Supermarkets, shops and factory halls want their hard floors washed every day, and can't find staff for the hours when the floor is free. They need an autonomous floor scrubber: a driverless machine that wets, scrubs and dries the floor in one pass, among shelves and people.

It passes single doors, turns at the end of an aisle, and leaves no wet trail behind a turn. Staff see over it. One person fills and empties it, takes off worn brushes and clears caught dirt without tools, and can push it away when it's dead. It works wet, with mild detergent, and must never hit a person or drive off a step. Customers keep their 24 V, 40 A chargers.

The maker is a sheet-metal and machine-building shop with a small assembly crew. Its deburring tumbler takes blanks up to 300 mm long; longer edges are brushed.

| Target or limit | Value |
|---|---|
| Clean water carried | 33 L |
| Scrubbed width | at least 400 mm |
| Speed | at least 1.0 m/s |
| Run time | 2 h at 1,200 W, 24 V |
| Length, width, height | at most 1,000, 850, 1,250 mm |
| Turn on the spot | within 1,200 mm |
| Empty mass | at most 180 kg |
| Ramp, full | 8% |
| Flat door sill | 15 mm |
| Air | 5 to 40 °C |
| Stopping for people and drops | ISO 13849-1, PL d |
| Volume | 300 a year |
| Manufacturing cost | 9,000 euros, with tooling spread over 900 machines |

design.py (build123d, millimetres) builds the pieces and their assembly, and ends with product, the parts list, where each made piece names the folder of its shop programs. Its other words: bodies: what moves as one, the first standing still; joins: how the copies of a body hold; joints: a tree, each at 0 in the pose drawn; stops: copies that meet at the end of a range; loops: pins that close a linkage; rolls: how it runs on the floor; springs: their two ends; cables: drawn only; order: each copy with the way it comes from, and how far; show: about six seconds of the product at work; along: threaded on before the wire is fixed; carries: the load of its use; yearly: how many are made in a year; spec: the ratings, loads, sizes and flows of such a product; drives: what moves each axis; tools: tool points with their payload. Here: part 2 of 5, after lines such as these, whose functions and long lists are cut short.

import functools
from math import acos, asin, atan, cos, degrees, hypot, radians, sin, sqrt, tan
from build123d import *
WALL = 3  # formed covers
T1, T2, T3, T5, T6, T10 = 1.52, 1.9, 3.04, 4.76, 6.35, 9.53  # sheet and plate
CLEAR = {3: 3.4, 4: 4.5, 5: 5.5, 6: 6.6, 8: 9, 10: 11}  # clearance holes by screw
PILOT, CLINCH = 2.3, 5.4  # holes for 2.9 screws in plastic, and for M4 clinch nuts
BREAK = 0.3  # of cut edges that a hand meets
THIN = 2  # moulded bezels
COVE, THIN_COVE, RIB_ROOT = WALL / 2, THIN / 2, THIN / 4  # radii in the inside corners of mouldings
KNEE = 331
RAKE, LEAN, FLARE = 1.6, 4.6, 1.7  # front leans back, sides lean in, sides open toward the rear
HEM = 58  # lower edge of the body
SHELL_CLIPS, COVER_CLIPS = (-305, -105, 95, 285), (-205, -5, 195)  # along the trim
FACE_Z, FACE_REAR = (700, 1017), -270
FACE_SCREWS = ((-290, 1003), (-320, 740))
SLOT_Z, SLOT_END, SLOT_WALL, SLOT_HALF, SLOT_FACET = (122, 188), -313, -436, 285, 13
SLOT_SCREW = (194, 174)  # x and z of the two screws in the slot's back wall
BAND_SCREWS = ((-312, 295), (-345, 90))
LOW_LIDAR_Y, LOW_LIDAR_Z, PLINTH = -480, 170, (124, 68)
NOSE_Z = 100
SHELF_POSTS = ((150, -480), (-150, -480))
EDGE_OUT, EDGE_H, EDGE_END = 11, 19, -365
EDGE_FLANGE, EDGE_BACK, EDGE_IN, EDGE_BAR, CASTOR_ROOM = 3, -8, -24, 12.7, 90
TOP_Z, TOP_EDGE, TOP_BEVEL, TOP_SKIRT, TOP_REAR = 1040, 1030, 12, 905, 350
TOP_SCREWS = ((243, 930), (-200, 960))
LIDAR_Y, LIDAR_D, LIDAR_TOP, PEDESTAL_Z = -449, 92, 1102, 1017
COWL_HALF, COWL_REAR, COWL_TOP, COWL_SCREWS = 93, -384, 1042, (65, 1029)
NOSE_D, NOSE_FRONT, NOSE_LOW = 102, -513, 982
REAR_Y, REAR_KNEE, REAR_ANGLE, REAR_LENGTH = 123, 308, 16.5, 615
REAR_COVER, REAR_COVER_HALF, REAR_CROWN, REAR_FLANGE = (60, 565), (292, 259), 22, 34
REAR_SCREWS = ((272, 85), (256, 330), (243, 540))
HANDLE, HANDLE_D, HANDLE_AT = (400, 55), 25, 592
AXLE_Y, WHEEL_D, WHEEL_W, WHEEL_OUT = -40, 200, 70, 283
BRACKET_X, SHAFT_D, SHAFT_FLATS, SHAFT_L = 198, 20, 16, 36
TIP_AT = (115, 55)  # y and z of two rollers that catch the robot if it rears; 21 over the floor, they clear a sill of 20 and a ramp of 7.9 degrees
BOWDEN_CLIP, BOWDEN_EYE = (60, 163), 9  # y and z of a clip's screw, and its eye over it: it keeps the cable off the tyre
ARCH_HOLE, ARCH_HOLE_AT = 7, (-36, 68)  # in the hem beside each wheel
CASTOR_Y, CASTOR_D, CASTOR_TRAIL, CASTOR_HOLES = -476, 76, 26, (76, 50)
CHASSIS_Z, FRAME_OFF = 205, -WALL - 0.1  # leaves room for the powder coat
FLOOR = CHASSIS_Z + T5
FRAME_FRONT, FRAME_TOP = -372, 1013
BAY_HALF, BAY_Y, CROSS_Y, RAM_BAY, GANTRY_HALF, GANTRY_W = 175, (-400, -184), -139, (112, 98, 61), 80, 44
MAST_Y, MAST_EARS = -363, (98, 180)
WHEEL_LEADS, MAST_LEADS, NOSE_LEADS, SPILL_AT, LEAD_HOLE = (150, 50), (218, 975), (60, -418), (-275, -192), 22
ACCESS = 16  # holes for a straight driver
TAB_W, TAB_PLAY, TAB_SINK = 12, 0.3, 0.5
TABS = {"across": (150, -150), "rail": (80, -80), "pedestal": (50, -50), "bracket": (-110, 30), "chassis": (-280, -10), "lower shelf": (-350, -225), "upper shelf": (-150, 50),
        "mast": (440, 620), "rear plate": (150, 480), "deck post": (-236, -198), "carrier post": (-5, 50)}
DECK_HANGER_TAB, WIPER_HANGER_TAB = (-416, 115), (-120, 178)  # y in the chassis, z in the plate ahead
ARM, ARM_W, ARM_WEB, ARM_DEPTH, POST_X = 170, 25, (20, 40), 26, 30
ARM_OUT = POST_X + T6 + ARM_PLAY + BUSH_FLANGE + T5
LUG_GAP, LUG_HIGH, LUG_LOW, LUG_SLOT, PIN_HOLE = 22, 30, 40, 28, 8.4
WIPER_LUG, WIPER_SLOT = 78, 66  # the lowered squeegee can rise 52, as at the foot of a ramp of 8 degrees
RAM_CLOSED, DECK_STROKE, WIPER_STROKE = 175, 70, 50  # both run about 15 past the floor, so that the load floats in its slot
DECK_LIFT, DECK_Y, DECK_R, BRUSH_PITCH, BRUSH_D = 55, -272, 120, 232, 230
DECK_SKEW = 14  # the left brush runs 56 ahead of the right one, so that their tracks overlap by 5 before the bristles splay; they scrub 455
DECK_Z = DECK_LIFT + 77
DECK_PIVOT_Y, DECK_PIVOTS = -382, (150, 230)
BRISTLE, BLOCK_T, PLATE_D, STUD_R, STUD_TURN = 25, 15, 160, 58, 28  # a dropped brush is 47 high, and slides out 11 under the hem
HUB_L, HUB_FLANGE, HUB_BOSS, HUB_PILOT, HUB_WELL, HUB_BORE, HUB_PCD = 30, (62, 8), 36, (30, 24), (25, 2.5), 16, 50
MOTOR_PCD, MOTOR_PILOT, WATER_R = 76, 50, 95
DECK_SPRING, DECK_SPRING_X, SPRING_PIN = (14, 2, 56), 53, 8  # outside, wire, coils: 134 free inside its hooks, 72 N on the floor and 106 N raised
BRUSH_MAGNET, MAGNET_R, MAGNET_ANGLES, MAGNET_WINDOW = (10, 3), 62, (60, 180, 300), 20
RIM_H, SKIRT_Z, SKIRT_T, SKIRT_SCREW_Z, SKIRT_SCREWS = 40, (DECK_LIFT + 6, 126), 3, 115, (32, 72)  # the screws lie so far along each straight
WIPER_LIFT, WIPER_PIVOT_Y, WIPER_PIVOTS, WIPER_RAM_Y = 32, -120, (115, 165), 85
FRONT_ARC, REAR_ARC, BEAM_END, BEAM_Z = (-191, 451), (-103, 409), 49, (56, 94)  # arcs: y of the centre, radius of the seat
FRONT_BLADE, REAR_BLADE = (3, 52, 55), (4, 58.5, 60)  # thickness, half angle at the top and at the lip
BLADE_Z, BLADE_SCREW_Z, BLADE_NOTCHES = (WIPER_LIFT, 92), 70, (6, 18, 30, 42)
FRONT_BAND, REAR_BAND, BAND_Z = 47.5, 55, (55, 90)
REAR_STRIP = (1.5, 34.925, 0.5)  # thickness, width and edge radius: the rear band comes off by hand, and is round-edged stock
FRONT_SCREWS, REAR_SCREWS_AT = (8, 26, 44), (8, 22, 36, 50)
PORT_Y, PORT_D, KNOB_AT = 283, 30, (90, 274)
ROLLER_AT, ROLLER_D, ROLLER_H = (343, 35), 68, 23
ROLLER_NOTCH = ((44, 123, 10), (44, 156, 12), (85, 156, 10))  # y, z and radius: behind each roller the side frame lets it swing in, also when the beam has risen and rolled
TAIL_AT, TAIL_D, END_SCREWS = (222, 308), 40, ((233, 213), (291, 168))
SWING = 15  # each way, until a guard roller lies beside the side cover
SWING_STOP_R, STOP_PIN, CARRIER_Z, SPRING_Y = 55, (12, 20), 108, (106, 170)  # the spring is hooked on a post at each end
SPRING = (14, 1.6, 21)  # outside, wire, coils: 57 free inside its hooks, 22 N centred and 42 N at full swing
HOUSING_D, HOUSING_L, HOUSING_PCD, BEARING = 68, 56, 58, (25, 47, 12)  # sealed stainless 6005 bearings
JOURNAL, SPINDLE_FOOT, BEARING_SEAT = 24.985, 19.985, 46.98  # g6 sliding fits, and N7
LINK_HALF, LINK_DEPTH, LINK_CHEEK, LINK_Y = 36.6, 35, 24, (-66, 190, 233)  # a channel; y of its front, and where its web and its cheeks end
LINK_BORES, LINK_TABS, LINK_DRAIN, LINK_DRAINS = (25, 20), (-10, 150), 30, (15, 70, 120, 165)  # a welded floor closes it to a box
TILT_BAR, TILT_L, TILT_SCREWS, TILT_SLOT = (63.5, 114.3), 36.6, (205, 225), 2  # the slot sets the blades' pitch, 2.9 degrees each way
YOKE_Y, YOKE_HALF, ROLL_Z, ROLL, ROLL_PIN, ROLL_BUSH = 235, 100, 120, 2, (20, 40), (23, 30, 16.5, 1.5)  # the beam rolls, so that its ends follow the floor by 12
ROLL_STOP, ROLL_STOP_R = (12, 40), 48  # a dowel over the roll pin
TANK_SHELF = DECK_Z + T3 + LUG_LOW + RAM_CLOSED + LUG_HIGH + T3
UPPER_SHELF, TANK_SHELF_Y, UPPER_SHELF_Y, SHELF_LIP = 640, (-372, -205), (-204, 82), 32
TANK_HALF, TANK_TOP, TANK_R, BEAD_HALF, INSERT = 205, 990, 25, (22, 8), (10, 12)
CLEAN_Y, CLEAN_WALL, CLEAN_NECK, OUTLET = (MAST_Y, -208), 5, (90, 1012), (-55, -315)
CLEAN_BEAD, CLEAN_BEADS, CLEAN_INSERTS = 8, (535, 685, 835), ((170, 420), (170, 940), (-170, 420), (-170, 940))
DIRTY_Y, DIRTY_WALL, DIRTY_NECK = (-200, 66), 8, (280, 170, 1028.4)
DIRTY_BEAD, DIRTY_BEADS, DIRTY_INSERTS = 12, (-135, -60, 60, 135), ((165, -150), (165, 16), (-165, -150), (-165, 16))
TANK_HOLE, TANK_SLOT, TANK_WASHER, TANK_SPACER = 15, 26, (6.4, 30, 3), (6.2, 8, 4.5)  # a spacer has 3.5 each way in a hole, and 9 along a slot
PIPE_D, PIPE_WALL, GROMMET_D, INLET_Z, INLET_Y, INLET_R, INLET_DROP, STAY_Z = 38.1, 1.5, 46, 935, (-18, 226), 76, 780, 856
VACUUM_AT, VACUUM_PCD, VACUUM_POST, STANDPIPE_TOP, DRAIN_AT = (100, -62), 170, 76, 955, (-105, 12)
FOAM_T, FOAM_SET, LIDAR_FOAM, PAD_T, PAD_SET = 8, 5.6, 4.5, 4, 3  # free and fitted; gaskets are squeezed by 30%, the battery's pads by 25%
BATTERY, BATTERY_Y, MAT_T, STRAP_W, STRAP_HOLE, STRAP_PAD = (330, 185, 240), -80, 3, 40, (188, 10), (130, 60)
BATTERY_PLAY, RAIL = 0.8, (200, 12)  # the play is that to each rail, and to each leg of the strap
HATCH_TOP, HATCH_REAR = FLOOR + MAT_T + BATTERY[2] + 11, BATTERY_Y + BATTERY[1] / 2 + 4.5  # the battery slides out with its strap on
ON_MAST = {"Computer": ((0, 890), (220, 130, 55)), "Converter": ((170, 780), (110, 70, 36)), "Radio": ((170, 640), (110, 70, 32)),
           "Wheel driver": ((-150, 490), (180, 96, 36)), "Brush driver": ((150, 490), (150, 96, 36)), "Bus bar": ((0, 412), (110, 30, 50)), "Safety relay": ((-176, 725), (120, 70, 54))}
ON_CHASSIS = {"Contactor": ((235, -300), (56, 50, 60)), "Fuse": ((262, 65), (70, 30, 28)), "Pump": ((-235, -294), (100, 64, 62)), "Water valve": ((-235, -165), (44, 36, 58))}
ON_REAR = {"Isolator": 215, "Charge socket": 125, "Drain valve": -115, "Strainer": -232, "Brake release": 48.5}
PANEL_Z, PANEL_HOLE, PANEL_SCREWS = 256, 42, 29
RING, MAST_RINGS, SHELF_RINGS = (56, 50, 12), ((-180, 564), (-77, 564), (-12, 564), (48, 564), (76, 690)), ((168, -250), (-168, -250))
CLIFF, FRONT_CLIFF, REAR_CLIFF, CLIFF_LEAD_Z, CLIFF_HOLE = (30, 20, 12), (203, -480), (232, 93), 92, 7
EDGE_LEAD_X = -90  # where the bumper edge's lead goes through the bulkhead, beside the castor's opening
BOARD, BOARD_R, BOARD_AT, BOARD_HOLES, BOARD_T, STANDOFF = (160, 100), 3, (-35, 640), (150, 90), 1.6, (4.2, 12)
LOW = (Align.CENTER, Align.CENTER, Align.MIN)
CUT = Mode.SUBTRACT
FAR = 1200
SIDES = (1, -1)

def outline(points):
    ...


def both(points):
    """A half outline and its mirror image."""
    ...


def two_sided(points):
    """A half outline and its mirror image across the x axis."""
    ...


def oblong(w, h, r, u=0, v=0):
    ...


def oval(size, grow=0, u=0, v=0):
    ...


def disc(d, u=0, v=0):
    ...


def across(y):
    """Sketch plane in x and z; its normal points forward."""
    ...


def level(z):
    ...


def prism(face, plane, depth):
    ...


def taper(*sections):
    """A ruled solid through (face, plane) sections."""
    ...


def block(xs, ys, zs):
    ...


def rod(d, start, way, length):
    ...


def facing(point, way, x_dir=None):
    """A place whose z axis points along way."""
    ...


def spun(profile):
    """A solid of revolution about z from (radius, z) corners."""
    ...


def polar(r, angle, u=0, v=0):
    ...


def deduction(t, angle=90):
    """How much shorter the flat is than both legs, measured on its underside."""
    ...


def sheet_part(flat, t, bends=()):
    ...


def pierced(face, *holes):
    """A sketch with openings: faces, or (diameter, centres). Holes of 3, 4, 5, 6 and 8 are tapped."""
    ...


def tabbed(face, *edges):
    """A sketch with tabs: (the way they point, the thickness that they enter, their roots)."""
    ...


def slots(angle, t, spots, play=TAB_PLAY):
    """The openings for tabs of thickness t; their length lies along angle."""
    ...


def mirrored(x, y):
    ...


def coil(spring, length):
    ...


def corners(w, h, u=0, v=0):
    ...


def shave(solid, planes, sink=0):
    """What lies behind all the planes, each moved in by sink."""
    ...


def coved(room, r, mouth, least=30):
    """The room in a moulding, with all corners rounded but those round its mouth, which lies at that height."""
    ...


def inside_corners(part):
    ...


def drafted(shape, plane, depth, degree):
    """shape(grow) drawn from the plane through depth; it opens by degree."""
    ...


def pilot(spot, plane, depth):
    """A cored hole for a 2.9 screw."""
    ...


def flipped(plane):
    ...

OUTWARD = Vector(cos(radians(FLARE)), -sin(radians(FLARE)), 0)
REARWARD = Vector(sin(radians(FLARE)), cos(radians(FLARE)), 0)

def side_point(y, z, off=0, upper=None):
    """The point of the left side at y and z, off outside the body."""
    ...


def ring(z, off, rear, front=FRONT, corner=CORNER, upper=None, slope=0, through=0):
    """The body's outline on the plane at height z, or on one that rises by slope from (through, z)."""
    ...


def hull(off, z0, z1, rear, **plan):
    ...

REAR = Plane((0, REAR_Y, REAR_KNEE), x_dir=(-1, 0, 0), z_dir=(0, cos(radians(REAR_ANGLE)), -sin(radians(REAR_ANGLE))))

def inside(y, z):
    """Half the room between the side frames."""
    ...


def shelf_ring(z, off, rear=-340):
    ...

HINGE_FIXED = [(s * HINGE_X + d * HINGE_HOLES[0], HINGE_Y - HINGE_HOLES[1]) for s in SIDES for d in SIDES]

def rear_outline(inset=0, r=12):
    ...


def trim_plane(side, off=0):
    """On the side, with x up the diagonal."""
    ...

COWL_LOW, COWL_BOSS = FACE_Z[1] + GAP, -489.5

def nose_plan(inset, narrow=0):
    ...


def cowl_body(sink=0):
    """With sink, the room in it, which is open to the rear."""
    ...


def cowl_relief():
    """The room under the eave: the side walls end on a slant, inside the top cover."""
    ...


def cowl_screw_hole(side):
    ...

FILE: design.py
def make_lidar_cowl():
    with BuildPart() as cowl:
        add(cowl_body())
        add(cowl_body(WALL), mode=CUT)
        add(cowl_relief(), mode=CUT)
        add(rod(LIDAR_D + 1, (0, LIDAR_Y, COWL_TOP), (0, 0, -1), WALL), mode=CUT)
        add([cowl_screw_hole(s) for s in SIDES], mode=CUT)
    return cowl.part


def flat_lidar_gasket():
    """A splash collar with a light grip round the lidar."""
    return pierced(disc(LIDAR_D + 14), disc(LIDAR_D - 2)), LIDAR_FOAM


def make_lidar_gasket():
    return sheet_part(*flat_lidar_gasket())


def nose_body(sink=0):
    body = taper((nose_plan(sink, 14), level(NOSE_LOW + sink)), (nose_plan(sink), level(FACE_Z[1])))
    body = shave(body, [Plane((0, NOSE_FRONT, 1011), z_dir=(0, -2, -1))], sink) - hull(0.1 + sink, NOSE_LOW - 5, COWL_LOW, 0)
    return coved(body, RIB_ROOT, FACE_Z[1], 60) if sink else body


def make_face_nose():
    with BuildPart() as nose:
        add(nose_body())
        add(nose_body(THIN), mode=CUT)
    return nose.part

# ---------------------------------------------------------------- frame: laser-cut, bent and welded
# Each flat_ function gives the flat pattern, its thickness and its bends.


def box_holes(centre, size, turned=False):
    """The screws of a flanged box: four for a large one, else two."""
    w, h, _ = size
    spots = corners(w + 12, h - 24) if h > 80 else [(s * (w / 2 + 6), 0) for s in SIDES]
    return [(centre[0] + (v if turned else u), centre[1] + (u if turned else v)) for u, v in spots]


def plan_face(wire, rear):
    """The body's outline as a sketch, up to y = rear."""
    face = Face(Pos(0, 0, -wire.center().Z) * wire).split(across(rear), Keep.TOP)
    return face if face.normal_at().Z > 0 else -face


PLINTH_SCREWS = [(s * 46, LOW_LIDAR_Y + 12) for s in SIDES]
STRAP_HOLES = corners(2 * STRAP_HOLE[0], 2 * STRAP_HOLE[1], 0, BATTERY_Y)
CHASSIS_LEADS = [*mirrored(*NOSE_LEADS), *mirrored(*WHEEL_LEADS), SPILL_AT, (0, LOW_LIDAR_Y)]
CHASSIS_SCREWS = [p for centre, size in ON_CHASSIS.values() for p in box_holes(centre, size, True)]
FRONT_CLIFF_SCREWS, REAR_CLIFF_SCREWS = ([p for centre in mirrored(*at) for p in box_holes(centre, CLIFF, at == REAR_CLIFF)] for at in (FRONT_CLIFF, REAR_CLIFF))
POST_MIDDLE, LUG_MIDDLE, RAIL_Y = POST_X + T6 / 2, (LUG_GAP + T3) / 2, BATTERY[1] / 2 + BATTERY_PLAY


def flat_chassis():
    plan = plan_face(ring(0, FRAME_OFF - T3 - 0.03, 200), REAR_Y)
    plan = tabbed(plan, *((90 - 90 * s, T3, [(s * inside(y, 0), y) for y in TABS["chassis"]]) for s in SIDES))
    bays = [oblong(2 * BAY_HALF, BAY_Y[1] - BAY_Y[0], 20, 0, sum(BAY_Y) / 2), oblong(*RAM_BAY[:2], 8, 0, RAM_BAY[2])]
    seats = [*slots(0, T3, [(x, y) for x in TABS["across"] for y in (SLOT_WALL + T3 / 2, REAR_Y - T3 / 2)]),
             *slots(0, T5, [(x, CROSS_Y + T5 / 2) for x in TABS["across"]]),
             *slots(0, T5, [(x, BATTERY_Y + s * (RAIL_Y + T5 / 2)) for x in TABS["rail"] for s in SIDES]),
             *slots(90, T5, mirrored(GANTRY_HALF - T5 / 2, WIPER_RAM_Y)),
             *slots(90, T6, [p for y in TABS["bracket"] for p in mirrored(BRACKET_X + T6 / 2, y)]),
             *slots(90, T6, mirrored(POST_MIDDLE, DECK_HANGER_TAB[0]) + mirrored(POST_MIDDLE, WIPER_HANGER_TAB[0]))]
    return pierced(plan, bays, seats, (LEAD_HOLE, CHASSIS_LEADS), (4, CHASSIS_SCREWS + STRAP_HOLES), (3, REAR_CLIFF_SCREWS), (CLEAR[3], PLINTH_SCREWS)), T5


def make_chassis():
    return sheet_part(*flat_chassis())


SIDE_ORIGIN = side_point(0, HEM, FRAME_OFF)
SIDE_SCREWS = BAND_SCREWS + FACE_SCREWS + TOP_SCREWS
GANTRY_TOP = CARRIER_Z + T10 + WIPER_LUG + RAM_CLOSED + LUG_HIGH + T5
DECK_PIN_Z, WIPER_PIN_Z = TANK_SHELF - T3 - LUG_HIGH, GANTRY_TOP - T5 - LUG_HIGH


def on_side_frame(point):
    """Where a point of the left side lies in the side frame's flat."""
    up = point.Z - HEM
    if point.Z > KNEE:
        slant = Vector(0, 0, cos(radians(LEAN))) - OUTWARD * sin(radians(LEAN))
        up = KNEE - HEM + (point - side_point(0, KNEE, FRAME_OFF)).dot(slant) - deduction(T3, LEAN)
    return up, (point - SIDE_ORIGIN).dot(REARWARD)


def flat_side_frame():
    lay = lambda spots, off=FRAME_OFF: [(*on_side_frame(side_point(p[0], p[1], off)), *p[2:]) for p in spots]
    edge = [(FRAME_FRONT, HEM), (0, HEM, 30), *ROLLER_NOTCH, (126, 200, 30), (REAR_Y + 6, REAR_KNEE), (305, 900), (305, 946, 8), (273, 963), (80, FRAME_TOP), (FRAME_FRONT + 12, FRAME_TOP, 3), (FRAME_FRONT, 650)]
    hatch = [(-250, FLOOR, 6), (HATCH_REAR, FLOOR, 6), (HATCH_REAR, HATCH_TOP, 6), (-180, HATCH_TOP, 6), (-180, 290, 6), (-250, 290, 6)]
    window = [(-255, 560, 25), (-255, 880, 25), (45, 880, 25)]
    clips = [on_side_frame((trim_plane(1) * Pos(s, 0)).position) for s in SHELL_CLIPS + COVER_CLIPS]
    seat = lambda angle, t, spots: slots(angle, t, lay(spots, FRAME_OFF - (T3 + TAB_SINK) / 2), 2 * TAB_PLAY)  # the tabs enter aslant
    shelves = [(y, z - T3 / 2) for name, z in (("lower shelf", TANK_SHELF), ("upper shelf", UPPER_SHELF)) for y in TABS[name]]
    seats = [*seat(90, T5, [(y, FLOOR - T5 / 2) for y in TABS["chassis"]]), *seat(90, T3, shelves), *seat(0, T3, [(MAST_Y - T3 / 2, z) for z in TABS["mast"]]),
             *seat(REAR_ANGLE, T3, [tuple(REAR.from_local_coords((0, v, -T3 / 2)))[1:] for v in TABS["rear plate"]])]
    pins = [(DECK_Y, DECK_PIN_Z), (WIPER_RAM_Y, WIPER_PIN_Z), *((WIPER_PIVOT_Y, z) for z in WIPER_PIVOTS)]
    holes = (3, clips), (CLINCH, lay(SIDE_SCREWS, 0)), (ACCESS, lay(pins)), (ARCH_HOLE, lay([ARCH_HOLE_AT]))
    flat = pierced(outline(lay(edge)), outline(lay(hatch)), outline(lay(window)), seats, *holes)
    return flat, T3, [(KNEE - HEM - deduction(T3, LEAN) / 2, LEAN)]


def make_left_side_frame():
    return sheet_part(*flat_side_frame())


def make_right_side_frame():
    return mirror(make_left_side_frame(), Plane.XZ)


def flat_bulkhead():
    """The back wall of the lidar slot, with a facet at each corner; y runs downward."""
    out, back = side_point(FRAME_FRONT, 0, FRAME_OFF).X - SLOT_HALF, FRAME_FRONT - SLOT_WALL
    angle = round(degrees(acos(out / hypot(out, back))), 1)
    short = SLOT_FACET / (sin(radians(angle)) - cos(radians(angle)))
    first = SLOT_HALF - SLOT_FACET - deduction(T3, 45) / 2
    second = first + sqrt(2) * short * sin(radians(angle)) - (deduction(T3, 45) + deduction(T3, angle - 45)) / 2
    end = second + hypot(out, back) - short - deduction(T3, angle - 45) / 2 - 0.3
    half = [(72, -NOSE_Z, 6), (72, -HEM), (end, -HEM), (end, 1 - SLOT_Z[1]), (258, 1 - SLOT_Z[1], 3), (258, -CHASSIS_Z)]
    plate = tabbed(outline(both(half)), (-90, T5, [(x, -CHASSIS_Z) for x in TABS["across"]]))
    seats = slots(0, T6, [(x, -NOSE_Z - T6 / 2) for x in TABS["across"]]) + slots(90, T6, mirrored(POST_MIDDLE, -DECK_HANGER_TAB[1]))
    holes = (CLEAR[4], mirrored(SLOT_SCREW[0], -SLOT_SCREW[1])), (CLIFF_HOLE, [*mirrored(FRONT_CLIFF[0], -CLIFF_LEAD_Z), (EDGE_LEAD_X, -CLIFF_LEAD_Z)])
    return pierced(plate, oblong(64, 30, 3, 0, -146), seats, *holes), T3, [(s * x, turn) for s in SIDES for x, turn in ((first, 45), (second, round(angle - 45, 1)))]


def make_bulkhead():
    return sheet_part(*flat_bulkhead())


EDGE_SCREWS = [(s * x, y) for s in SIDES for x, y in ((70, -520), (160, -520), (235, -497), (272, -447))]


def flat_nose_plate():
    plan = tabbed(plan_face(shelf_ring(0, -WALL - 1.2), SLOT_WALL), (90, T3, [(x, SLOT_WALL) for x in TABS["across"]]))
    return pierced(plan, (6, corners(*CASTOR_HOLES, 0, CASTOR_Y)), (4, EDGE_SCREWS), (3, FRONT_CLIFF_SCREWS), (CLEAR[4], SHELF_POSTS)), T6


def make_nose_plate():
    return sheet_part(*flat_nose_plate())


def flat_edge_carrier():
    """Clamps the safety edge's flange under the nose plate, and is the wall that its lip is squeezed against."""
    rim = plan_face(shelf_ring(0, EDGE_BACK - 0.1), SLOT_WALL - 1)
    return pierced(rim, plan_face(shelf_ring(0, EDGE_IN), EDGE_END), disc(CASTOR_ROOM, 0, CASTOR_Y), (CLEAR[4], EDGE_SCREWS)), EDGE_BAR


def make_edge_carrier():
    return sheet_part(*flat_edge_carrier())


def flat_wheel_bracket():
    """Origin on the axle. The motor's flatted shaft rises into the slot, which takes its torque."""
    top, front, half, play = CHASSIS_Z - WHEEL_D / 2, AXLE_Y - CROSS_Y, SHAFT_FLATS / 2 + 0.2, 0.15
    seat, (u, v) = sqrt((SHAFT_D / 2 + play) ** 2 - half**2) - play, (TIP_AT[0] - AXLE_Y, TIP_AT[1] - WHEEL_D / 2)
    edge = [(-front, top), (-front, 45), (-70, 40, 10), (-30, -30, 8), (60, -30, 40), (u - 8, v - 16, 14), (u + 16, v - 16, 14), (u + 16, v + 20, 30), (front, top)]
    holes = (6, [(u, v)]), (4, [(BOWDEN_CLIP[0] - AXLE_Y, BOWDEN_CLIP[1] - WHEEL_D / 2)]), (ACCESS, [(WIPER_PIVOT_Y - AXLE_Y, WIPER_PIVOTS[1] - WHEEL_D / 2)])
    with BuildSketch(mode=Mode.PRIVATE) as plate:
        add(pierced(tabbed(outline(edge), (90, T5, [(y - AXLE_Y, top) for y in TABS["bracket"]])), *holes))
        add(outline(both([(half + 1, -31), (half + 1, -30), (half, -28), (half, seat)])), mode=CUT)
        add(disc(SHAFT_D + 2 * play, 0, -play) & outline(corners(2 * half, 40)[:2] + corners(2 * half, 40)[:1:-1]), mode=CUT)
    return plate.face(), T6


def make_wheel_bracket():
    return sheet_part(*flat_wheel_bracket())


def flat_cross_plate():
    plate = tabbed(outline(both([(BRACKET_X, 150), (BRACKET_X, CHASSIS_Z)])), (90, T5, [(x, CHASSIS_Z) for x in TABS["across"]]))
    return pierced(plate, slots(90, T6, mirrored(POST_MIDDLE, WIPER_HANGER_TAB[1]))), T5


def make_cross_plate():
    return sheet_part(*flat_cross_plate())


def flat_deck_hanger():
    """Its foot is a rib that stiffens the bulkhead behind the castor."""
    wall, rear, (low, high) = SLOT_WALL + T3, DECK_PIVOT_Y + 14, DECK_PIVOTS
    edge = [(wall, NOSE_Z), (wall + 14, NOSE_Z, 3), (wall + 28, low - 11, 3), (rear, low - 11, 8), (rear, high + 14, 8), (BAY_Y[0] + 0.2, high + 14, 8), (BAY_Y[0] + 0.2, CHASSIS_Z), (wall, CHASSIS_Z)]
    plate = tabbed(outline(edge), (90, T5, [(DECK_HANGER_TAB[0], CHASSIS_Z)]), (180, T3, [(wall, DECK_HANGER_TAB[1])]))
    return pierced(plate, (6, [(DECK_PIVOT_Y, z) for z in DECK_PIVOTS])), T6


def make_deck_hanger():
    return sheet_part(*flat_deck_hanger())


def flat_squeegee_hanger():
    front, rear, low = CROSS_Y + T5, WIPER_PIVOT_Y + 14, WIPER_PIVOTS[0] - 12
    edge = [(front, low, 8), (rear, low, 8), (rear, CHASSIS_Z), (front, CHASSIS_Z)]
    plate = tabbed(outline(edge), (90, T5, [(WIPER_HANGER_TAB[0], CHASSIS_Z)]), (180, T5, [(front, WIPER_HANGER_TAB[1])]))
    return pierced(plate, (6, [(WIPER_PIVOT_Y, z) for z in WIPER_PIVOTS])), T6


def make_squeegee_hanger():
    return sheet_part(*flat_squeegee_hanger())


def tank_shelf(ys, z, tabs, lug_seats, inserts, *holes):
    """Built upside down: x runs rearward from its middle, y across."""
    middle, half = sum(ys) / 2, (ys[1] - ys[0]) / 2
    flat_end, end = half - 2 * T3, half + SHELF_LIP - deduction(T3)
    front, rear = inside(middle - flat_end, z), inside(middle + flat_end, z)
    edge = [(-end, front - 0.2), (-flat_end, front - 0.2), (-flat_end + 1, front), (flat_end, rear), (end, rear)]
    lay = [(d, [(y - middle, x) for x, y in spots]) for d, spots in holes]
    plate = tabbed(outline(two_sided(edge)), *((90 * s, T3, [(y - middle, s * inside(y, z)) for y in tabs]) for s in SIDES))
    fixings = [Pos(y - middle, x) * Rot(0, 0, 90) * tank_opening(0, 0, x < 0) for x, y in inserts]
    return pierced(plate, *slots(0, T3, [(y - middle, x) for x, y in lug_seats]), *fixings, *lay), T3, [(s * (half - deduction(T3) / 2), 90) for s in SIDES]


VACUUM_POSTS = [polar(VACUUM_PCD / 2, a, *VACUUM_AT) for a in (90, 210, 330)]


def tank_opening(u, v, long):
    """For a tank's screw: a slot along u where the insert lies far from the place that locates the tank."""
    return oblong(TANK_SLOT if long else TANK_HOLE, TANK_HOLE, TANK_SPACER[1] / 2, u, v)


def flat_lower_shelf():
    screws_below = [(x, y) for x, y in CHASSIS_SCREWS if y < TANK_SHELF_Y[1]]
    return tank_shelf(TANK_SHELF_Y, TANK_SHELF, TABS["lower shelf"], mirrored(LUG_MIDDLE, DECK_Y), [], (OUTLET_HOLE + 16, [OUTLET]), (ACCESS, screws_below), (3, SHELF_RINGS))


def make_lower_shelf():
    return sheet_part(*flat_lower_shelf())


def flat_upper_shelf():
    return tank_shelf(UPPER_SHELF_Y, UPPER_SHELF, TABS["upper shelf"], [], DIRTY_INSERTS, (GROMMET_D + 14, [VACUUM_AT]), (GROMMET_D + 18, [DRAIN_AT]), (CLEAR[6], VACUUM_POSTS))


def make_upper_shelf():
    return sheet_part(*flat_upper_shelf())


BOARD_SCREWS = corners(*BOARD_HOLES, *BOARD_AT)


def flat_mast():
    """x runs upward from the shelf, y toward the right. Its ears carry the lid's hinges, and the clean tank is screwed to its back."""
    lay = lambda spots: [(p[1] - TANK_SHELF, -p[0], *p[2:]) for p in spots]
    top, y = TOP_Z - WALL, MAST_Y - T3
    tip = top + 29 - deduction(T3)
    half = [(inside(y, TANK_SHELF), TANK_SHELF), (inside(y, 1005), 1005), (MAST_EARS[1], 1005, 4), (MAST_EARS[1], tip, 4), (MAST_EARS[0], tip, 4), (MAST_EARS[0], PEDESTAL_Z + 7, 3)]
    boxes = [p for centre, size in ON_MAST.values() for p in box_holes(centre, size)]
    hinges = [(x, top + MAST_Y - y - deduction(T3)) for x, y in HINGE_FIXED]
    plate = tabbed(outline(lay(both(half))), *((-90 * s, T3, lay([(s * inside(y, z), z) for z in TABS["mast"]])) for s in SIDES))
    holes = (CLINCH, hinges), (3, [*boxes, *MAST_RINGS]), (STANDOFF[0], BOARD_SCREWS), (LEAD_HOLE, mirrored(*MAST_LEADS))
    seats = slots(90, T3, lay([(x, PEDESTAL_Z + T3 / 2) for x in TABS["pedestal"]]))
    fixings = [tank_opening(u, v, u > (TANK_TOP - TANK_SHELF) / 2) for u, v in lay(CLEAN_INSERTS)]
    return pierced(plate, seats, fixings, *((d, lay(spots)) for d, spots in holes)), T3, [(top - TANK_SHELF - deduction(T3) / 2, 90)]


def make_mast():
    return sheet_part(*flat_mast())


LIDAR_SCREWS = [(s * 35, LIDAR_Y) for s in SIDES]


def flat_lidar_pedestal():
    """x runs forward from the mast. Its tabs take the cowl's screws."""
    reach = MAST_Y - T3 - COWL_BOSS
    tip, hole = (reach + z - PEDESTAL_Z - deduction(T3) for z in (TOP_Z - WALL - 1, COWL_SCREWS[1]))
    half = [(0, 74), (tip, 74, 3), (tip, 56, 3), (reach - 12, 56, 3)]
    holes = (CLEAR[5], [(MAST_Y - T3 - y, x) for x, y in LIDAR_SCREWS]), (26, [(MAST_Y - T3 - LIDAR_Y, 0)]), (3, [(hole, s * COWL_SCREWS[0]) for s in SIDES])
    return pierced(tabbed(outline(two_sided(half)), (180, T3, [(0, x) for x in TABS["pedestal"]])), *holes), T3, [(reach - deduction(T3) / 2, 90)]


def make_lidar_pedestal():
    return sheet_part(*flat_lidar_pedestal())


def flat_rear_plate():
    """x runs upward from the chassis, y toward the right."""
    knee, tilt = REAR_KNEE - FLOOR - deduction(T3, -REAR_ANGLE), radians(REAR_ANGLE)
    wide = lambda v: inside(REAR_Y + v * sin(tilt) - T3, REAR_KNEE + v * cos(tilt) + T3 * sin(tilt))
    kink = (KNEE - REAR_KNEE) / cos(tilt)
    half = [(0, wide(0)), (knee + kink, wide(0)), (knee + 2 * kink, wide(2 * kink)), (knee + REAR_LENGTH, wide(REAR_LENGTH))]
    window = Pos(knee, 0) * Rot(0, 0, -90) * rear_outline(REAR_FLANGE + 2, 40)
    row = PANEL_Z - FLOOR
    holes = (CLINCH, [(knee + v, s * u) for u, v in REAR_SCREWS for s in SIDES]), (PANEL_HOLE, [(row, -x) for x in ON_REAR.values()]), (CLINCH, [(row, s * PANEL_SCREWS - x) for x in ON_REAR.values() for s in SIDES])
    plate = tabbed(outline(two_sided(half)), (180, T5, [(0, x) for x in TABS["across"]]), *((90 * s, T3, [(knee + v, s * wide(v)) for v in TABS["rear plate"]]) for s in SIDES))
    stay = slots(90, T3 * (1 + sin(tilt)), [(knee + (STAY_Z + T3 * (1 - sin(tilt)) / 2 - REAR_KNEE) / cos(tilt), 0)])
    return pierced(plate, window, stay, *holes, (CLEAR[8], [(knee + HANDLE_AT, s * HANDLE[0] / 2) for s in SIDES])), T3, [(REAR_KNEE - FLOOR - deduction(T3, -REAR_ANGLE) / 2, -REAR_ANGLE)]


def make_rear_plate():
    return sheet_part(*flat_rear_plate())


def flat_pipe_stay():
    """Steadies the inlet pipe against the pull of the suction hose."""
    tilt = radians(REAR_ANGLE)
    rear = REAR_Y + (STAY_Z - REAR_KNEE) * tan(tilt) - T3 / cos(tilt) - 0.02
    return pierced(tabbed(outline(both([(35, INLET_Y[1] - 35, 30), (35, rear)])), (90, T3, [(0, rear)])), (GROMMET_D, [(0, INLET_Y[1])])), T3


def make_pipe_stay():
    return sheet_part(*flat_pipe_stay())


def flat_gantry_leg():
    """The hole lets a driver reach the actuator's pin."""
    height = GANTRY_TOP - T5 - FLOOR
    plate = tabbed(outline(both([(GANTRY_W / 2, 0), (GANTRY_W / 2, height)])), (-90, T5, [(0, 0)]), (90, T5, [(0, height)]))
    return pierced(plate, (ACCESS, [(0, height - LUG_HIGH)])), T5


def make_gantry_leg():
    return sheet_part(*flat_gantry_leg())


def flat_gantry():
    seats = slots(90, T3, mirrored(LUG_MIDDLE, 0)) + slots(90, T5, mirrored(GANTRY_HALF - T5 / 2, 0))
    return pierced(oblong(2 * (GANTRY_HALF + T5), GANTRY_W, 4), seats), T5


def make_gantry():
    return sheet_part(*flat_gantry())


def lug_outline(height):
    return tabbed(outline(both([(15, 0), (12, height + 12, 11)])), (-90, T3, [(0, 0)]))


def flat_upper_lug():
    return pierced(lug_outline(LUG_HIGH), (PIN_HOLE, [(0, LUG_HIGH)])), T3


def make_upper_lug():
    return sheet_part(*flat_upper_lug())


def flat_slotted_lug(height=LUG_LOW, slot=LUG_SLOT):
    """The load hangs on the pin at the slot's end, and floats in the slot once it lies on the floor."""
    return pierced(lug_outline(height), oval((PIN_HOLE, PIN_HOLE + slot), 0, 0, height - slot / 2)), T3


def make_slotted_lug():
    return sheet_part(*flat_slotted_lug())


def flat_carrier_lug():
    return flat_slotted_lug(WIPER_LUG, WIPER_SLOT)


def make_carrier_lug():
    return sheet_part(*flat_carrier_lug())


def flat_lift_arm():
    """Both arms of a pair and the web between them; y runs from the front pivot to the rear one."""
    eye, r = ARM_OUT + ARM_DEPTH - deduction(T5), ARM_W / 2
    half = [(eye - r, ARM_WEB[0], 4), (eye - r, -r, r), (eye + r, -r, r), (eye + r, ARM + r, r), (eye - r, ARM + r, r), (eye - r, ARM_WEB[1], 4)]
    return pierced(outline(both(half)), (10, [(s * eye, y) for s in SIDES for y in (0, ARM)])), T5, [(s * (ARM_OUT - deduction(T5) / 2), 90) for s in SIDES]


def make_lift_arm():
    return sheet_part(*flat_lift_arm())


BATTERY_TOP = FLOOR + MAT_T + BATTERY[2]
STRAP_Z = BATTERY_TOP + PAD_SET


def flat_battery_strap():
    """Built upside down."""
    half, leg = BATTERY[0] / 2 + T3 + BATTERY_PLAY, STRAP_Z - FLOOR
    foot = half + leg - deduction(T3)
    hole = foot + STRAP_HOLE[0] - half - deduction(T3, -90)
    bends = [b for s in SIDES for b in ((s * (half - deduction(T3) / 2), 90), (s * (foot - deduction(T3, -90) / 2), -90))]
    return pierced(oblong(2 * hole + 20, STRAP_W, 5), (CLEAR[5], corners(2 * hole, 2 * STRAP_HOLE[1]))), T3, bends


def make_battery_strap():
    return sheet_part(*flat_battery_strap())


def flat_battery_rail():
    """The battery slides in between two of these, which take its braking force. Their tabs locate them; welded on the outer side only, they are drawn away from it."""
    return tabbed(outline(both([(RAIL[0] / 2, 0), (RAIL[0] / 2, RAIL[1], 5)])), (-90, T5, [(x, 0) for x in TABS["rail"]])), T5

def make_battery_rail():
    return sheet_part(*flat_battery_rail())


def flat_strap_pad():
    return oblong(STRAP_PAD[1], STRAP_W, 5), PAD_T


def make_strap_pad():
    return sheet_part(*flat_strap_pad())


def flat_battery_mat():
    return pierced(oblong(BATTERY[0] - 4, BATTERY[1] - 4, 8), *(oval((14, 120), 0, 60 * k, 0) for k in range(-2, 3))), MAT_T


def make_battery_mat():
    return sheet_part(*flat_battery_mat())


PLINTH_H = CHASSIS_Z - LOW_LIDAR_Z


def plinth_body(sink=0):
    plan = lambda inset: outline(both([(PLINTH[0] / 2 - inset, -29 + inset, 30 - inset), (PLINTH[0] / 2 - inset, PLINTH[1] - 29 - inset, 5 - inset)]))
    body = drafted(lambda grow: plan(sink - grow), level(PLINTH_H), sink - PLINTH_H, -1)
    return coved(body, COVE, PLINTH_H) if sink else body


def make_lidar_plinth():
    """Hangs under the chassis; z = 0 is its underside."""
    with BuildPart() as plinth:
        add(plinth_body())
        add(plinth_body(WALL), mode=CUT)
        for x, y in PLINTH_SCREWS:
            add(drafted(lambda grow: disc(6 + 2 * grow, x, y - LOW_LIDAR_Y), level(PLINTH_H), 1 - PLINTH_H, 0.6))
        fillet(inside_corners(plinth.part), RIB_ROOT)
        add([pilot((x, y - LOW_LIDAR_Y), level(PLINTH_H), -11) for x, y in PLINTH_SCREWS], mode=CUT)
        add([rod(d, (x, 0, 0), (0, 0, 1), WALL) for d, x in ((16, 0), (CLEAR[3], 18), (CLEAR[3], -18))], mode=CUT)
    return plinth.part


# ---------------------------------------------------------------- brush deck

DECK_TOP = DECK_Z + T3
DECK_TILT, WIPER_TILT = (degrees(asin(lift / 2 / ARM)) for lift in (DECK_LIFT, WIPER_LIFT))
DECK_PINS = [polar(ARM, DECK_TILT, DECK_PIVOT_Y, z) for z in DECK_PIVOTS]
WIPER_PINS = [polar(ARM, WIPER_TILT, WIPER_PIVOT_Y, z) for z in WIPER_PIVOTS]
MOTOR_HOLES = [polar(MOTOR_PCD / 2, a) for a in (45, 135, 225, 315)]
HUB_HOLES = [polar(HUB_PCD / 2, a) for a in (60, 180, 300)]


BRUSHES = [polar(s * BRUSH_PITCH / 2, -DECK_SKEW, 0, DECK_Y) for s in SIDES]
NOZZLES = [(x, y + s * WATER_R) for (x, y), s in zip(BRUSHES, SIDES)]
MOTOR_SCREWS = [(x + u, y + v) for x, y in BRUSHES for u, v in MOTOR_HOLES]


def deck_straight(r, gap=0.5):
    """The length of the straights that lead from a round of radius r into the deck's waist, and end gap short of it."""
    return (BRUSH_PITCH / 2 - r * sin(radians(DECK_SKEW)) - gap) / cos(radians(DECK_SKEW))


def on_straight(side, r, run, z=0):
    """A plane on such a straight, run from the round; its normal points outward. The brushes lie along x."""
    out, way = Vector(*polar(1, side * (90 + DECK_SKEW))), Vector(*polar(1, side * (180 + DECK_SKEW)))
    return Plane(Vector(BRUSH_PITCH / 2, 0, z) + out * r + way * run, x_dir=way, z_dir=out)


def deck_edge(r, run):
    """Straight, round and straight about one brush."""
    (a, b), (d, c) = ([on_straight(s, r, u).origin for u in (run, 0)] for s in SIDES)
    return [Edge.make_line(a, b), Edge.make_three_point_arc(b, (BRUSH_PITCH / 2 + r, 0), c), Edge.make_line(c, d)]


def flat_deck_plate():
    r = DECK_R - 0.05
    plate = Face(Wire([Pos(0, DECK_Y) * Rot(0, 0, a - DECK_SKEW) * edge for a in (0, 180) for edge in deck_edge(r, deck_straight(r, 0))]))
    seats = slots(90, T3, mirrored(LUG_MIDDLE, DECK_Y)) + slots(90, T6, [p for y in TABS["deck post"] for p in mirrored(POST_MIDDLE, y)])
    return pierced(plate if plate.normal_at().Z > 0 else -plate, seats, (MOTOR_PILOT + 0.3, BRUSHES), (CLEAR[6], MOTOR_SCREWS + NOZZLES)), T3


def make_deck_plate():
    return sheet_part(*flat_deck_plate())


# Each deck spring runs from the lower arm's front pivot to the upper arm's rear one.
DECK_DIAGONAL = Vector(0, DECK_PINS[1][0] - DECK_PIVOT_Y, DECK_PINS[1][1] - DECK_PIVOTS[0])
DECK_SPRING_L = DECK_DIAGONAL.length + SPRING_PIN


def make_deck_spring():
    return coil(DECK_SPRING, DECK_SPRING_L)


def flat_deck_post():
    y, top = DECK_PINS[0][0], DECK_PINS[1][1] + 13
    plate = outline([(y - 36, DECK_TOP), (y + 28, DECK_TOP), (y + 13, top, 10), (y - 13, top, 10)])
    return pierced(tabbed(plate, (-90, T3, [(u, DECK_TOP) for u in TABS["deck post"]])), (6, DECK_PINS)), T6


def make_deck_post():
    return sheet_part(*flat_deck_post())


# Strips round each half of the deck: inner radius, thickness, lower and upper edge, holes
DECK_STRIPS = {"rim": (DECK_R, T2, DECK_TOP - RIM_H, DECK_TOP, CLINCH), "skirt": (DECK_R + T2, SKIRT_T, *SKIRT_Z, CLEAR[4]), "band": (DECK_R + T2 + SKIRT_T, T1, SKIRT_SCREW_Z - 9, SKIRT_SCREW_Z + 9, CLEAR[4])}


def deck_strip(r, t, low, high, hole):
    run = deck_straight(r + t)
    ends = [Edge.make_line(*(on_straight(s, radius, run).origin for radius in (r, r + t))) for s in SIDES]
    with BuildPart(mode=Mode.PRIVATE) as strip:
        add(prism(Face(Wire([*deck_edge(r, run), *deck_edge(r + t, run), *ends])), level(low), high - low))
        add([prism(disc(hole), on_straight(s, r - 1, u, SKIRT_SCREW_Z), t + 2) for u in SKIRT_SCREWS for s in SIDES], mode=CUT)
    return strip.part


def make_deck_rim():
    return deck_strip(*DECK_STRIPS["rim"])


def make_splash_skirt():
    return deck_strip(*DECK_STRIPS["skirt"])


def make_skirt_band():
    return deck_strip(*DECK_STRIPS["band"])


HUB_PROFILE = [(HUB_PILOT[0] / 2 - 1.5, -HUB_PILOT[1]), (HUB_PILOT[0] / 2, 1.5 - HUB_PILOT[1]), (HUB_PILOT[0] / 2, 0), (HUB_FLANGE[0] / 2, 0), (HUB_FLANGE[0] / 2, HUB_FLANGE[1]), (HUB_BOSS / 2, HUB_FLANGE[1]), (HUB_BOSS / 2, HUB_L - 1), (HUB_BOSS / 2 - 1, HUB_L)]
KEY_W, KEY_TO = 5, 10.3  # DIN 6885 for a 16 shaft


def make_brush_hub():
    """Its pilot finds the brush's funnel before the studs reach the plate."""
    with BuildPart() as hub:
        add(spun([(HUB_BORE / 2, -HUB_WELL[1]), (HUB_WELL[0] / 2, -HUB_WELL[1]), (HUB_WELL[0] / 2, -HUB_PILOT[1]), *HUB_PROFILE, (HUB_BORE / 2 + 0.5, HUB_L), (HUB_BORE / 2, HUB_L - 0.5)]))
        add(block((0, KEY_TO), (-KEY_W / 2, KEY_W / 2), (-5, HUB_L)), mode=CUT)
        add([rod(5, (*p, 0), (0, 0, 1), HUB_FLANGE[1]) for p in HUB_HOLES], mode=CUT)
    return hub.part


def flat_drive_plate():
    """The brush's studs enter at the wide ends and are driven against the narrow ones.
    To drop a raised brush, the driver spins it and brakes: it runs on to the wide ends, where its magnets face windows."""
    with BuildSketch(mode=Mode.PRIVATE) as plate:
        add(pierced(disc(PLATE_D), (HUB_PILOT[0] + 0.3, [(0, 0)]), (CLEAR[5], HUB_HOLES)))
        for a in (0, 120, 240):
            add(arc_slot(STUD_R, a, a + STUD_TURN, 10.4), mode=CUT)
            add(disc(17, *polar(STUD_R, a + STUD_TURN)), mode=CUT)
        add([disc(MAGNET_WINDOW, *polar(MAGNET_R, a + STUD_TURN)) for a in MAGNET_ANGLES], mode=CUT)
    return plate.face(), T3


def arc_slot(r, start, end, w, u=0, v=0):
    at = lambda radius, a: Vector(*polar(radius, a, u, v))
    side = lambda radius: Edge.make_three_point_arc(at(radius, start), at(radius, (start + end) / 2), at(radius, end))
    cap = lambda a, way: Edge.make_three_point_arc(at(r - w / 2, a), at(r, a) + Vector(*polar(w / 2, a + 90 * way)), at(r + w / 2, a))
    return Face(Wire([side(r + w / 2), cap(end, 1), side(r - w / 2), cap(start, -1)]))


def make_drive_plate():
    return sheet_part(*flat_drive_plate())


# ---------------------------------------------------------------- squeegee

CARRIER_TOP = CARRIER_Z + T10
LINK_TOP = BEAM_Z[1] + T6
HOUSING_HOLES = [polar(HOUSING_PCD / 2, a) for a in (45, 135, 225, 315)]
SPRING_L = SPRING_Y[1] - SPRING_Y[0] + SPRING_PIN


def flat_carrier():
    """The link's stop pin runs in the curved slot."""
    play = 0.5
    sweep = SWING - degrees(play / SWING_STOP_R)
    stop = arc_slot(SWING_STOP_R, 90 - sweep, 90 + sweep, STOP_PIN[0] + 2 * play, 0, AXLE_Y)
    seats = slots(90, LUG_GAP + 2 * T3, [(0, WIPER_RAM_Y)]) + slots(90, T6, [p for y in TABS["carrier post"] for p in mirrored(POST_MIDDLE, y)])
    holes = (36, [(0, AXLE_Y)]), (CLEAR[5], [(u, AXLE_Y + v) for u, v in HOUSING_HOLES]), (6, [(0, SPRING_Y[0])])
    return pierced(outline(both([(POST_X + T6, AXLE_Y - 35, 10), (POST_X + T6, SPRING_Y[0] + 10, 10)])), stop, seats, *holes), T10


def make_carrier():
    return sheet_part(*flat_carrier())


def flat_carrier_post():
    y, top = WIPER_PINS[0][0], WIPER_PINS[1][1] + 13
    plate = outline([(AXLE_Y + 18, CARRIER_TOP), (y + 16, CARRIER_TOP), (y + 13, top, 10), (y - 13, top, 10)])
    return pierced(tabbed(plate, (-90, T10, [(u, CARRIER_TOP) for u in TABS["carrier post"]])), (6, WIPER_PINS)), T6


def make_carrier_post():
    return sheet_part(*flat_carrier_post())


HOUSING_BORE = [(BEARING_SEAT / 2 + 0.5, 0), (BEARING_SEAT / 2, 0.5), (BEARING_SEAT / 2, BEARING[2]), (21, BEARING[2])]
HOUSING_TAP = (5, 4.2, 13, 16)  # thread, drill, tapped and drilled depth


def make_swing_housing():
    with BuildPart() as housing:
        add(spun([(HOUSING_D / 2, 0), *HOUSING_BORE, *((r, HOUSING_L - z) for r, z in reversed(HOUSING_BORE)), (HOUSING_D / 2, HOUSING_L)]))
        add([Pos(*p) * blind_hole(*HOUSING_TAP) for p in HOUSING_HOLES], mode=CUT)
    return housing.part


SPINDLE_SEAT = CARRIER_TOP - LINK_TOP
SPINDLE_L, SPINDLE_END = SPINDLE_SEAT + HOUSING_L - 0.5, 0.4 - LINK_DEPTH  # short at both ends: the washers clamp the inner rings on their spacer, and the link's floor
SPINDLE_STEP, SPINDLE_COLLAR = T5 - LINK_DEPTH, (30, 1.5)  # the collar's diameter, and its gap over the link
SPINDLE_SHANK = [(SPINDLE_FOOT / 2 - 0.5, SPINDLE_END), (SPINDLE_FOOT / 2, SPINDLE_END + 0.5), (SPINDLE_FOOT / 2, SPINDLE_STEP), (JOURNAL / 2 - 0.5, SPINDLE_STEP), (JOURNAL / 2, SPINDLE_STEP + 0.5),
                 (JOURNAL / 2, SPINDLE_COLLAR[1]), (SPINDLE_COLLAR[0] / 2, SPINDLE_COLLAR[1])]
SPINDLE_JOURNAL = [(SPINDLE_COLLAR[0] / 2, SPINDLE_SEAT), (JOURNAL / 2, SPINDLE_SEAT), (JOURNAL / 2, SPINDLE_L - 0.5), (JOURNAL / 2 - 0.5, SPINDLE_L)]
SPINDLE_WASHER = (8.4, 30, 2)
SPINDLE_TAP = (8, 6.8, 17, 21)  # thread, drill, tapped and drilled depth


def make_swing_spindle():
    """Stands in both the web and the floor of the link, which take its moment in their planes; the screws only retain it."""
    with BuildPart() as spindle:
        add(spun([(0, SPINDLE_END), *SPINDLE_SHANK, *SPINDLE_JOURNAL, (0, SPINDLE_L)]))
        for z, way in zip((SPINDLE_END, SPINDLE_L), SIDES):
            add(blind_hole(*SPINDLE_TAP).moved(facing((0, 0, z), (0, 0, way))), mode=CUT)
    return spindle.part


SPACER = (25.2, 30, HOUSING_L - 2 * BEARING[2])  # bore, outside, length


def make_swing_spacer():
    return washer(*SPACER)


def blind_hole(d, drill, tapped, drilled):
    """A tapped hole along +z, with the drill's point."""
    return spun([(0, -1), (d / 2, -1), (d / 2, tapped), (drill / 2, tapped), (drill / 2, drilled), (0, drilled + 0.3 * drill)])


def flat_swing_link():
    """A channel, built upside down. Its cheeks clamp the tilt block, which turns about their rear screws."""
    (front, web, rear), edge = LINK_Y, LINK_HALF + LINK_DEPTH - deduction(T5)
    half, row = [(edge, front, 3), (edge, rear, 4), (edge - LINK_CHEEK, rear, 4), (edge - LINK_CHEEK, web, 1.4)], edge - LINK_CHEEK / 2
    setting = [oval((CLEAR[6] + TILT_SLOT, CLEAR[6]), 0, *p) for p in mirrored(row, TILT_SCREWS[0])]
    seats = [Pos(*p) * Face.make_rect(2 * T5, TAB_W + TAB_PLAY) for y in LINK_TABS for p in mirrored(edge, y)]
    holes = (LINK_BORES[0], [(0, AXLE_Y)]), (STOP_PIN[0] + 0.1, [(0, AXLE_Y + SWING_STOP_R)]), (6, [(0, SPRING_Y[1])]), (CLEAR[6], mirrored(row, TILT_SCREWS[1]))
    return pierced(outline(both(half)), setting, seats, *holes), T5, [(s * (LINK_HALF - deduction(T5) / 2), 90) for s in SIDES]


def make_swing_link():
    return sheet_part(*flat_swing_link())


def flat_link_floor():
    """Its holes let the coat in and water out."""
    half = LINK_HALF - T5 - 0.1
    plate = tabbed(outline(both([(half, LINK_Y[0] + 4), (half, LINK_Y[1])])), *((90 - 90 * s, T5, [(s * half, y) for y in LINK_TABS]) for s in SIDES))
    return pierced(plate, (LINK_BORES[1], [(0, AXLE_Y)]), (LINK_DRAIN, [(0, y) for y in LINK_DRAINS])), T5


def make_link_floor():
    return sheet_part(*flat_link_floor())


LINK_LOW = LINK_TOP - LINK_DEPTH
TILT_LOW, TILT_SCREW_Z = LINK_LOW + 3, LINK_LOW + LINK_CHEEK / 2
TILT_Y = [YOKE_Y - (ROLL_PIN[1] + s * TILT_L) / 2 for s in SIDES]
TILT_TAPS = [((s * TILT_BAR[0] / 2, y, TILT_SCREW_Z), (-s, 0, 0), 6, 5, 17, 20) for s in SIDES for y in TILT_SCREWS]
TILT_BORES = ((ROLL_BUSH[0], ROLL_Z), (ROLL_STOP[0] - 0.02, ROLL_Z + ROLL_STOP_R))  # diameter and height


def make_tilt_block():
    with BuildPart() as tilt:
        add(block((-TILT_BAR[0] / 2, TILT_BAR[0] / 2), TILT_Y, (TILT_LOW, TILT_LOW + TILT_BAR[1])))
        add([rod(d, (0, TILT_Y[0], z), (0, 1, 0), TILT_L) for d, z in TILT_BORES], mode=CUT)
        add([blind_hole(*sizes).moved(facing(at, way)) for at, way, *sizes in TILT_TAPS], mode=CUT)
    return tilt.part


def flat_yoke():
    """x runs forward from the beam's knobs, which slide into the open slots. The dowel in the upper hole ends the roll: 400 N on a guard roller puts 2.9 kN on it."""
    x, y = KNOB_AT
    reach = y - YOKE_Y
    pin = reach + ROLL_Z - BEAM_Z[1] - deduction(T5)
    stop = round(ROLL_STOP[0] + 2 * ROLL_STOP_R * sin(radians(ROLL)), 1)
    half = [(pin + ROLL_STOP_R + 18, 20, 12), (pin + 2, YOKE_HALF, 10), (26, YOKE_HALF, 3), (22, x + 26, 10), (-18, x + 26, 6), (-18, x + 4.5, 2), (4.5, x + 4.5, 4.5), (4.5, x - 4.5, 4.5), (-18, x - 4.5, 2), (-18, 26, 4), (y - PORT_Y + 26, 26, 20)]
    return pierced(outline(two_sided(half)), (SHOULDERS[ROLL_PIN[0]][0] + 0.2, [(pin, 0)]), (stop, [(pin + ROLL_STOP_R, 0)])), T5, [(reach - deduction(T5) / 2, 90)]


def make_yoke():
    return sheet_part(*flat_yoke())


def flat_end_plate():
    (rx, ry), (tx, ty), (first, second) = ROLLER_AT, TAIL_AT, END_SCREWS
    edge = [(rx - 15, ry - 15, 12), (rx + 15, ry - 15, 12), (rx + 5, ry + 75, 60), (second[0] + 12, second[1] + 10, 60), (first[0] + 18, first[1] + 16, 40), (tx + 17, ty + 19, 16), (tx - 19, ty + 19, 16),
            (first[0] - 22, first[1] - 4, 20), (second[0] - 14, second[1] - 14, 60), (rx - 24, ry + 65, 60)]
    return pierced(outline(edge), (6, [ROLLER_AT]), (CLEAR[10], [TAIL_AT]), (CLEAR[6], END_SCREWS)), T6


def make_end_plate():
    with BuildPart() as plate:
        add(sheet_part(*flat_end_plate()))
        chamfer([edge for face in plate.faces().filter_by(Plane.XY) for edge in face.outer_wire().edges()], BREAK)
    return plate.part


def on_arc(arc, angle, out=0, z=BLADE_SCREW_Z):
    """A plane on a blade seat, at an angle from the centre line; its normal points away from the arc's centre."""
    way = Vector(sin(radians(angle)), cos(radians(angle)), 0)
    return Plane(Vector(0, arc[0], z) + way * (arc[1] + out), x_dir=(-way.Y, way.X, 0), z_dir=way)


def beam_plan(grow=0):
    """A crescent between the two blade seats."""
    (y0, r0), (y1, r1) = FRONT_ARC, REAR_ARC
    end = radians(BEAM_END) + grow / r0
    reach = (y1 - y0) * cos(end) + sqrt((r1 + grow) ** 2 - ((y1 - y0) * sin(end)) ** 2)
    tip = lambda s, r: Vector(s * r * sin(end), y0 + r * cos(end))
    front, rear = r0 - grow, Vector(0, y1 + r1 + grow)
    return Face(Wire([Edge.make_three_point_arc(tip(-1, front), (0, y0 + front), tip(1, front)), Edge.make_line(tip(1, front), tip(1, reach)), Edge.make_three_point_arc(tip(1, reach), rear, tip(-1, reach)), Edge.make_line(tip(-1, reach), tip(-1, front))]))


SPIGOT_SEAT, SPIGOT_BORE = 12, PIPE_D + 0.15  # the spigot is bonded in
BEAM_TAPS = [*((on_arc(FRONT_ARC, s * a).origin, on_arc(FRONT_ARC, s * a).z_dir, 5, 4.2, 9, 12) for a in FRONT_SCREWS for s in SIDES),
             *((on_arc(REAR_ARC, s * a).origin, -on_arc(REAR_ARC, s * a).z_dir, 5, 4.2, 11.5, 13.5) for a in REAR_SCREWS_AT for s in SIDES),
             *((Vector(s * x, y, BEAM_Z[1]), Vector(0, 0, -1), 6, 5, 12, 15) for x, y in END_SCREWS for s in SIDES),
             *((Vector(s * KNOB_AT[0], KNOB_AT[1], BEAM_Z[1]), Vector(0, 0, -1), 8, 6.8, 17, 21) for s in SIDES)]


def make_squeegee_beam():
    with BuildPart() as beam:
        add(prism(beam_plan(), level(BEAM_Z[0]), BEAM_Z[1] - BEAM_Z[0]))
        chamfer(beam.edges().filter_by(Plane.XY), BREAK)
        add(rod(PORT_D, (0, PORT_Y, BEAM_Z[0]), (0, 0, 1), 50), mode=CUT)
        add(rod(SPIGOT_BORE, (0, PORT_Y, BEAM_Z[1] - SPIGOT_SEAT), (0, 0, 1), 20), mode=CUT)
        add([blind_hole(*sizes).moved(facing(at, way)) for at, way, *sizes in BEAM_TAPS], mode=CUT)
    return beam.part


# Strips on the beam: arc, inner radius, thickness, heights, half angles at the lower and upper edge, screws, notches
BEAM_STRIPS = {"front blade": (FRONT_ARC, FRONT_ARC[1] - FRONT_BLADE[0], FRONT_BLADE[0], BLADE_Z, FRONT_BLADE[:0:-1], FRONT_SCREWS, BLADE_NOTCHES),
               "front band": (FRONT_ARC, FRONT_ARC[1] - FRONT_BLADE[0] - T1, T1, BAND_Z, (FRONT_BAND,) * 2, FRONT_SCREWS, ()),
               "rear blade": (REAR_ARC, REAR_ARC[1], REAR_BLADE[0], BLADE_Z, REAR_BLADE[:0:-1], REAR_SCREWS_AT, ()),
               "rear band": (REAR_ARC, REAR_ARC[1] + REAR_BLADE[0], REAR_STRIP[0], (BAND_Z[0], BAND_Z[0] + REAR_STRIP[1]), (REAR_BAND,) * 2, REAR_SCREWS_AT, ())}
NOTCH = (5, 9)


def beam_strip(arc, r, t, zs, ends, screws, notches, edge=0):
    seat = lambda a, z=BLADE_SCREW_Z: on_arc((arc[0], r + t / 2), a, 0, z)
    low, high, middle = seat(ends[0], zs[0]), seat(ends[1], zs[1]), seat(sum(ends) / 2)
    end = Plane(low.origin, z_dir=(high.origin - low.origin).cross(middle.z_dir) * -1)
    with BuildPart(mode=Mode.PRIVATE) as strip:
        with BuildSketch(level(zs[0])):
            with Locations((0, arc[0])):
                Circle(r + t)
                Circle(r, mode=CUT)
            split(bisect_by=across(arc[0] + 100), keep=Keep.BOTTOM)
        extrude(amount=zs[1] - zs[0])
        if edge:
            fillet(strip.edges().filter_by(GeomType.CIRCLE), edge)
        for plane in (end, flipped(end)):
            split(bisect_by=plane, keep=Keep.BOTTOM)
        add([prism(disc(CLEAR[5]), seat(s * a).offset(-5), 10) for a in screws for s in SIDES], mode=CUT)
        for a in notches:
            add([prism(oval((NOTCH[0], 2 * NOTCH[1])), seat(s * a, zs[0]).offset(-5), 10) for s in SIDES], mode=CUT)
    return strip.part


def make_front_blade():
    return beam_strip(*BEAM_STRIPS["front blade"])


def make_front_blade_band():
    return beam_strip(*BEAM_STRIPS["front band"])


def make_rear_blade():
    return beam_strip(*BEAM_STRIPS["rear blade"])


def make_rear_blade_band():
    return beam_strip(*BEAM_STRIPS["rear band"], REAR_STRIP[2])


ROLLER_EDGE, ROLLER_BORE, ROLLER_WELL = 6, 8.2, (24, 5)


def make_guard_roller():
    with BuildPart() as roller:
        well = ROLLER_H - ROLLER_WELL[1]
        add(spun([(ROLLER_BORE / 2, 0), (ROLLER_D / 2, 0, ROLLER_EDGE), (ROLLER_D / 2, ROLLER_H, ROLLER_EDGE), (ROLLER_WELL[0] / 2, ROLLER_H), (ROLLER_WELL[0] / 2, well), (ROLLER_BORE / 2, well)]))
    return roller.part


def pipe(length):
    with BuildPart(mode=Mode.PRIVATE) as tube:
        Cylinder(PIPE_D / 2, length, align=LOW)
        Cylinder(PIPE_D / 2 - PIPE_WALL, length, align=LOW, mode=CUT)
    return tube.part


SPIGOT_L, STANDPIPE_L = 55, STANDPIPE_TOP - UPPER_SHELF + 25


def make_hose_spigot():
    return pipe(SPIGOT_L)


def make_centring_spring():
    return coil(SPRING, SPRING_L)


# ---------------------------------------------------------------- tanks and suction

NECK_STOCK = 14
CLEAN_AT, DIRTY_AT = sum(CLEAN_Y) / 2, sum(DIRTY_Y) / 2
CLEAN_SEATS = [facing((x, MAST_Y, z), (0, -1, 0)) for x, z in CLEAN_INSERTS]
DIRTY_SEATS = [facing((x, y, UPPER_SHELF), (0, 0, -1)) for x, y in DIRTY_INSERTS]


def bead(at, inward, way, deep, sink):
    """A groove through the point at of a wall, which it stiffens."""
    mouth, floor = BEAD_HALF
    wider = sink * tan(atan(deep / (mouth - floor)) / 2)
    section = outline(two_sided([(sink - deep, 2 * mouth - floor + wider), (sink + deep, floor + wider, 3 + sink)]))
    return prism(section, Plane(at, x_dir=inward, z_dir=way).offset(-FAR), 2 * FAR)


def tank_body(ys, low, neck, top, beads, seats, sink):
    """A closed moulding, or with sink the room inside it. The wall closes over the inserts, which stand in the mould."""
    r, depth = INSERT[0] / 2 + sink, INSERT[1] + sink
    boss = spun([(0, 1), (r, 1), (r, -depth, sink) if sink else (r, -depth), (0, -depth)])
    with BuildPart(mode=Mode.PRIVATE) as tank:
        add(block((sink - TANK_HALF, TANK_HALF - sink), (ys[0] + sink, ys[1] - sink), (low + sink, TANK_TOP - sink)))
        fillet(tank.edges(), TANK_R - sink)
        add(beads, mode=CUT)
        add(prism(neck(-sink), level(TANK_TOP - 10), top + NECK_STOCK - sink - TANK_TOP + 10))
        fillet(tank.faces().filter_by(Plane.XY).sort_by(Axis.Z)[-2].inner_wires()[0].edges(), 2 + sink)
        add([boss.moved(at) for at in seats], mode=CUT)
    return tank.part


def clean_neck(grow=0):
    return disc(CLEAN_NECK[0] + 2 * grow, 0, CLEAN_AT)
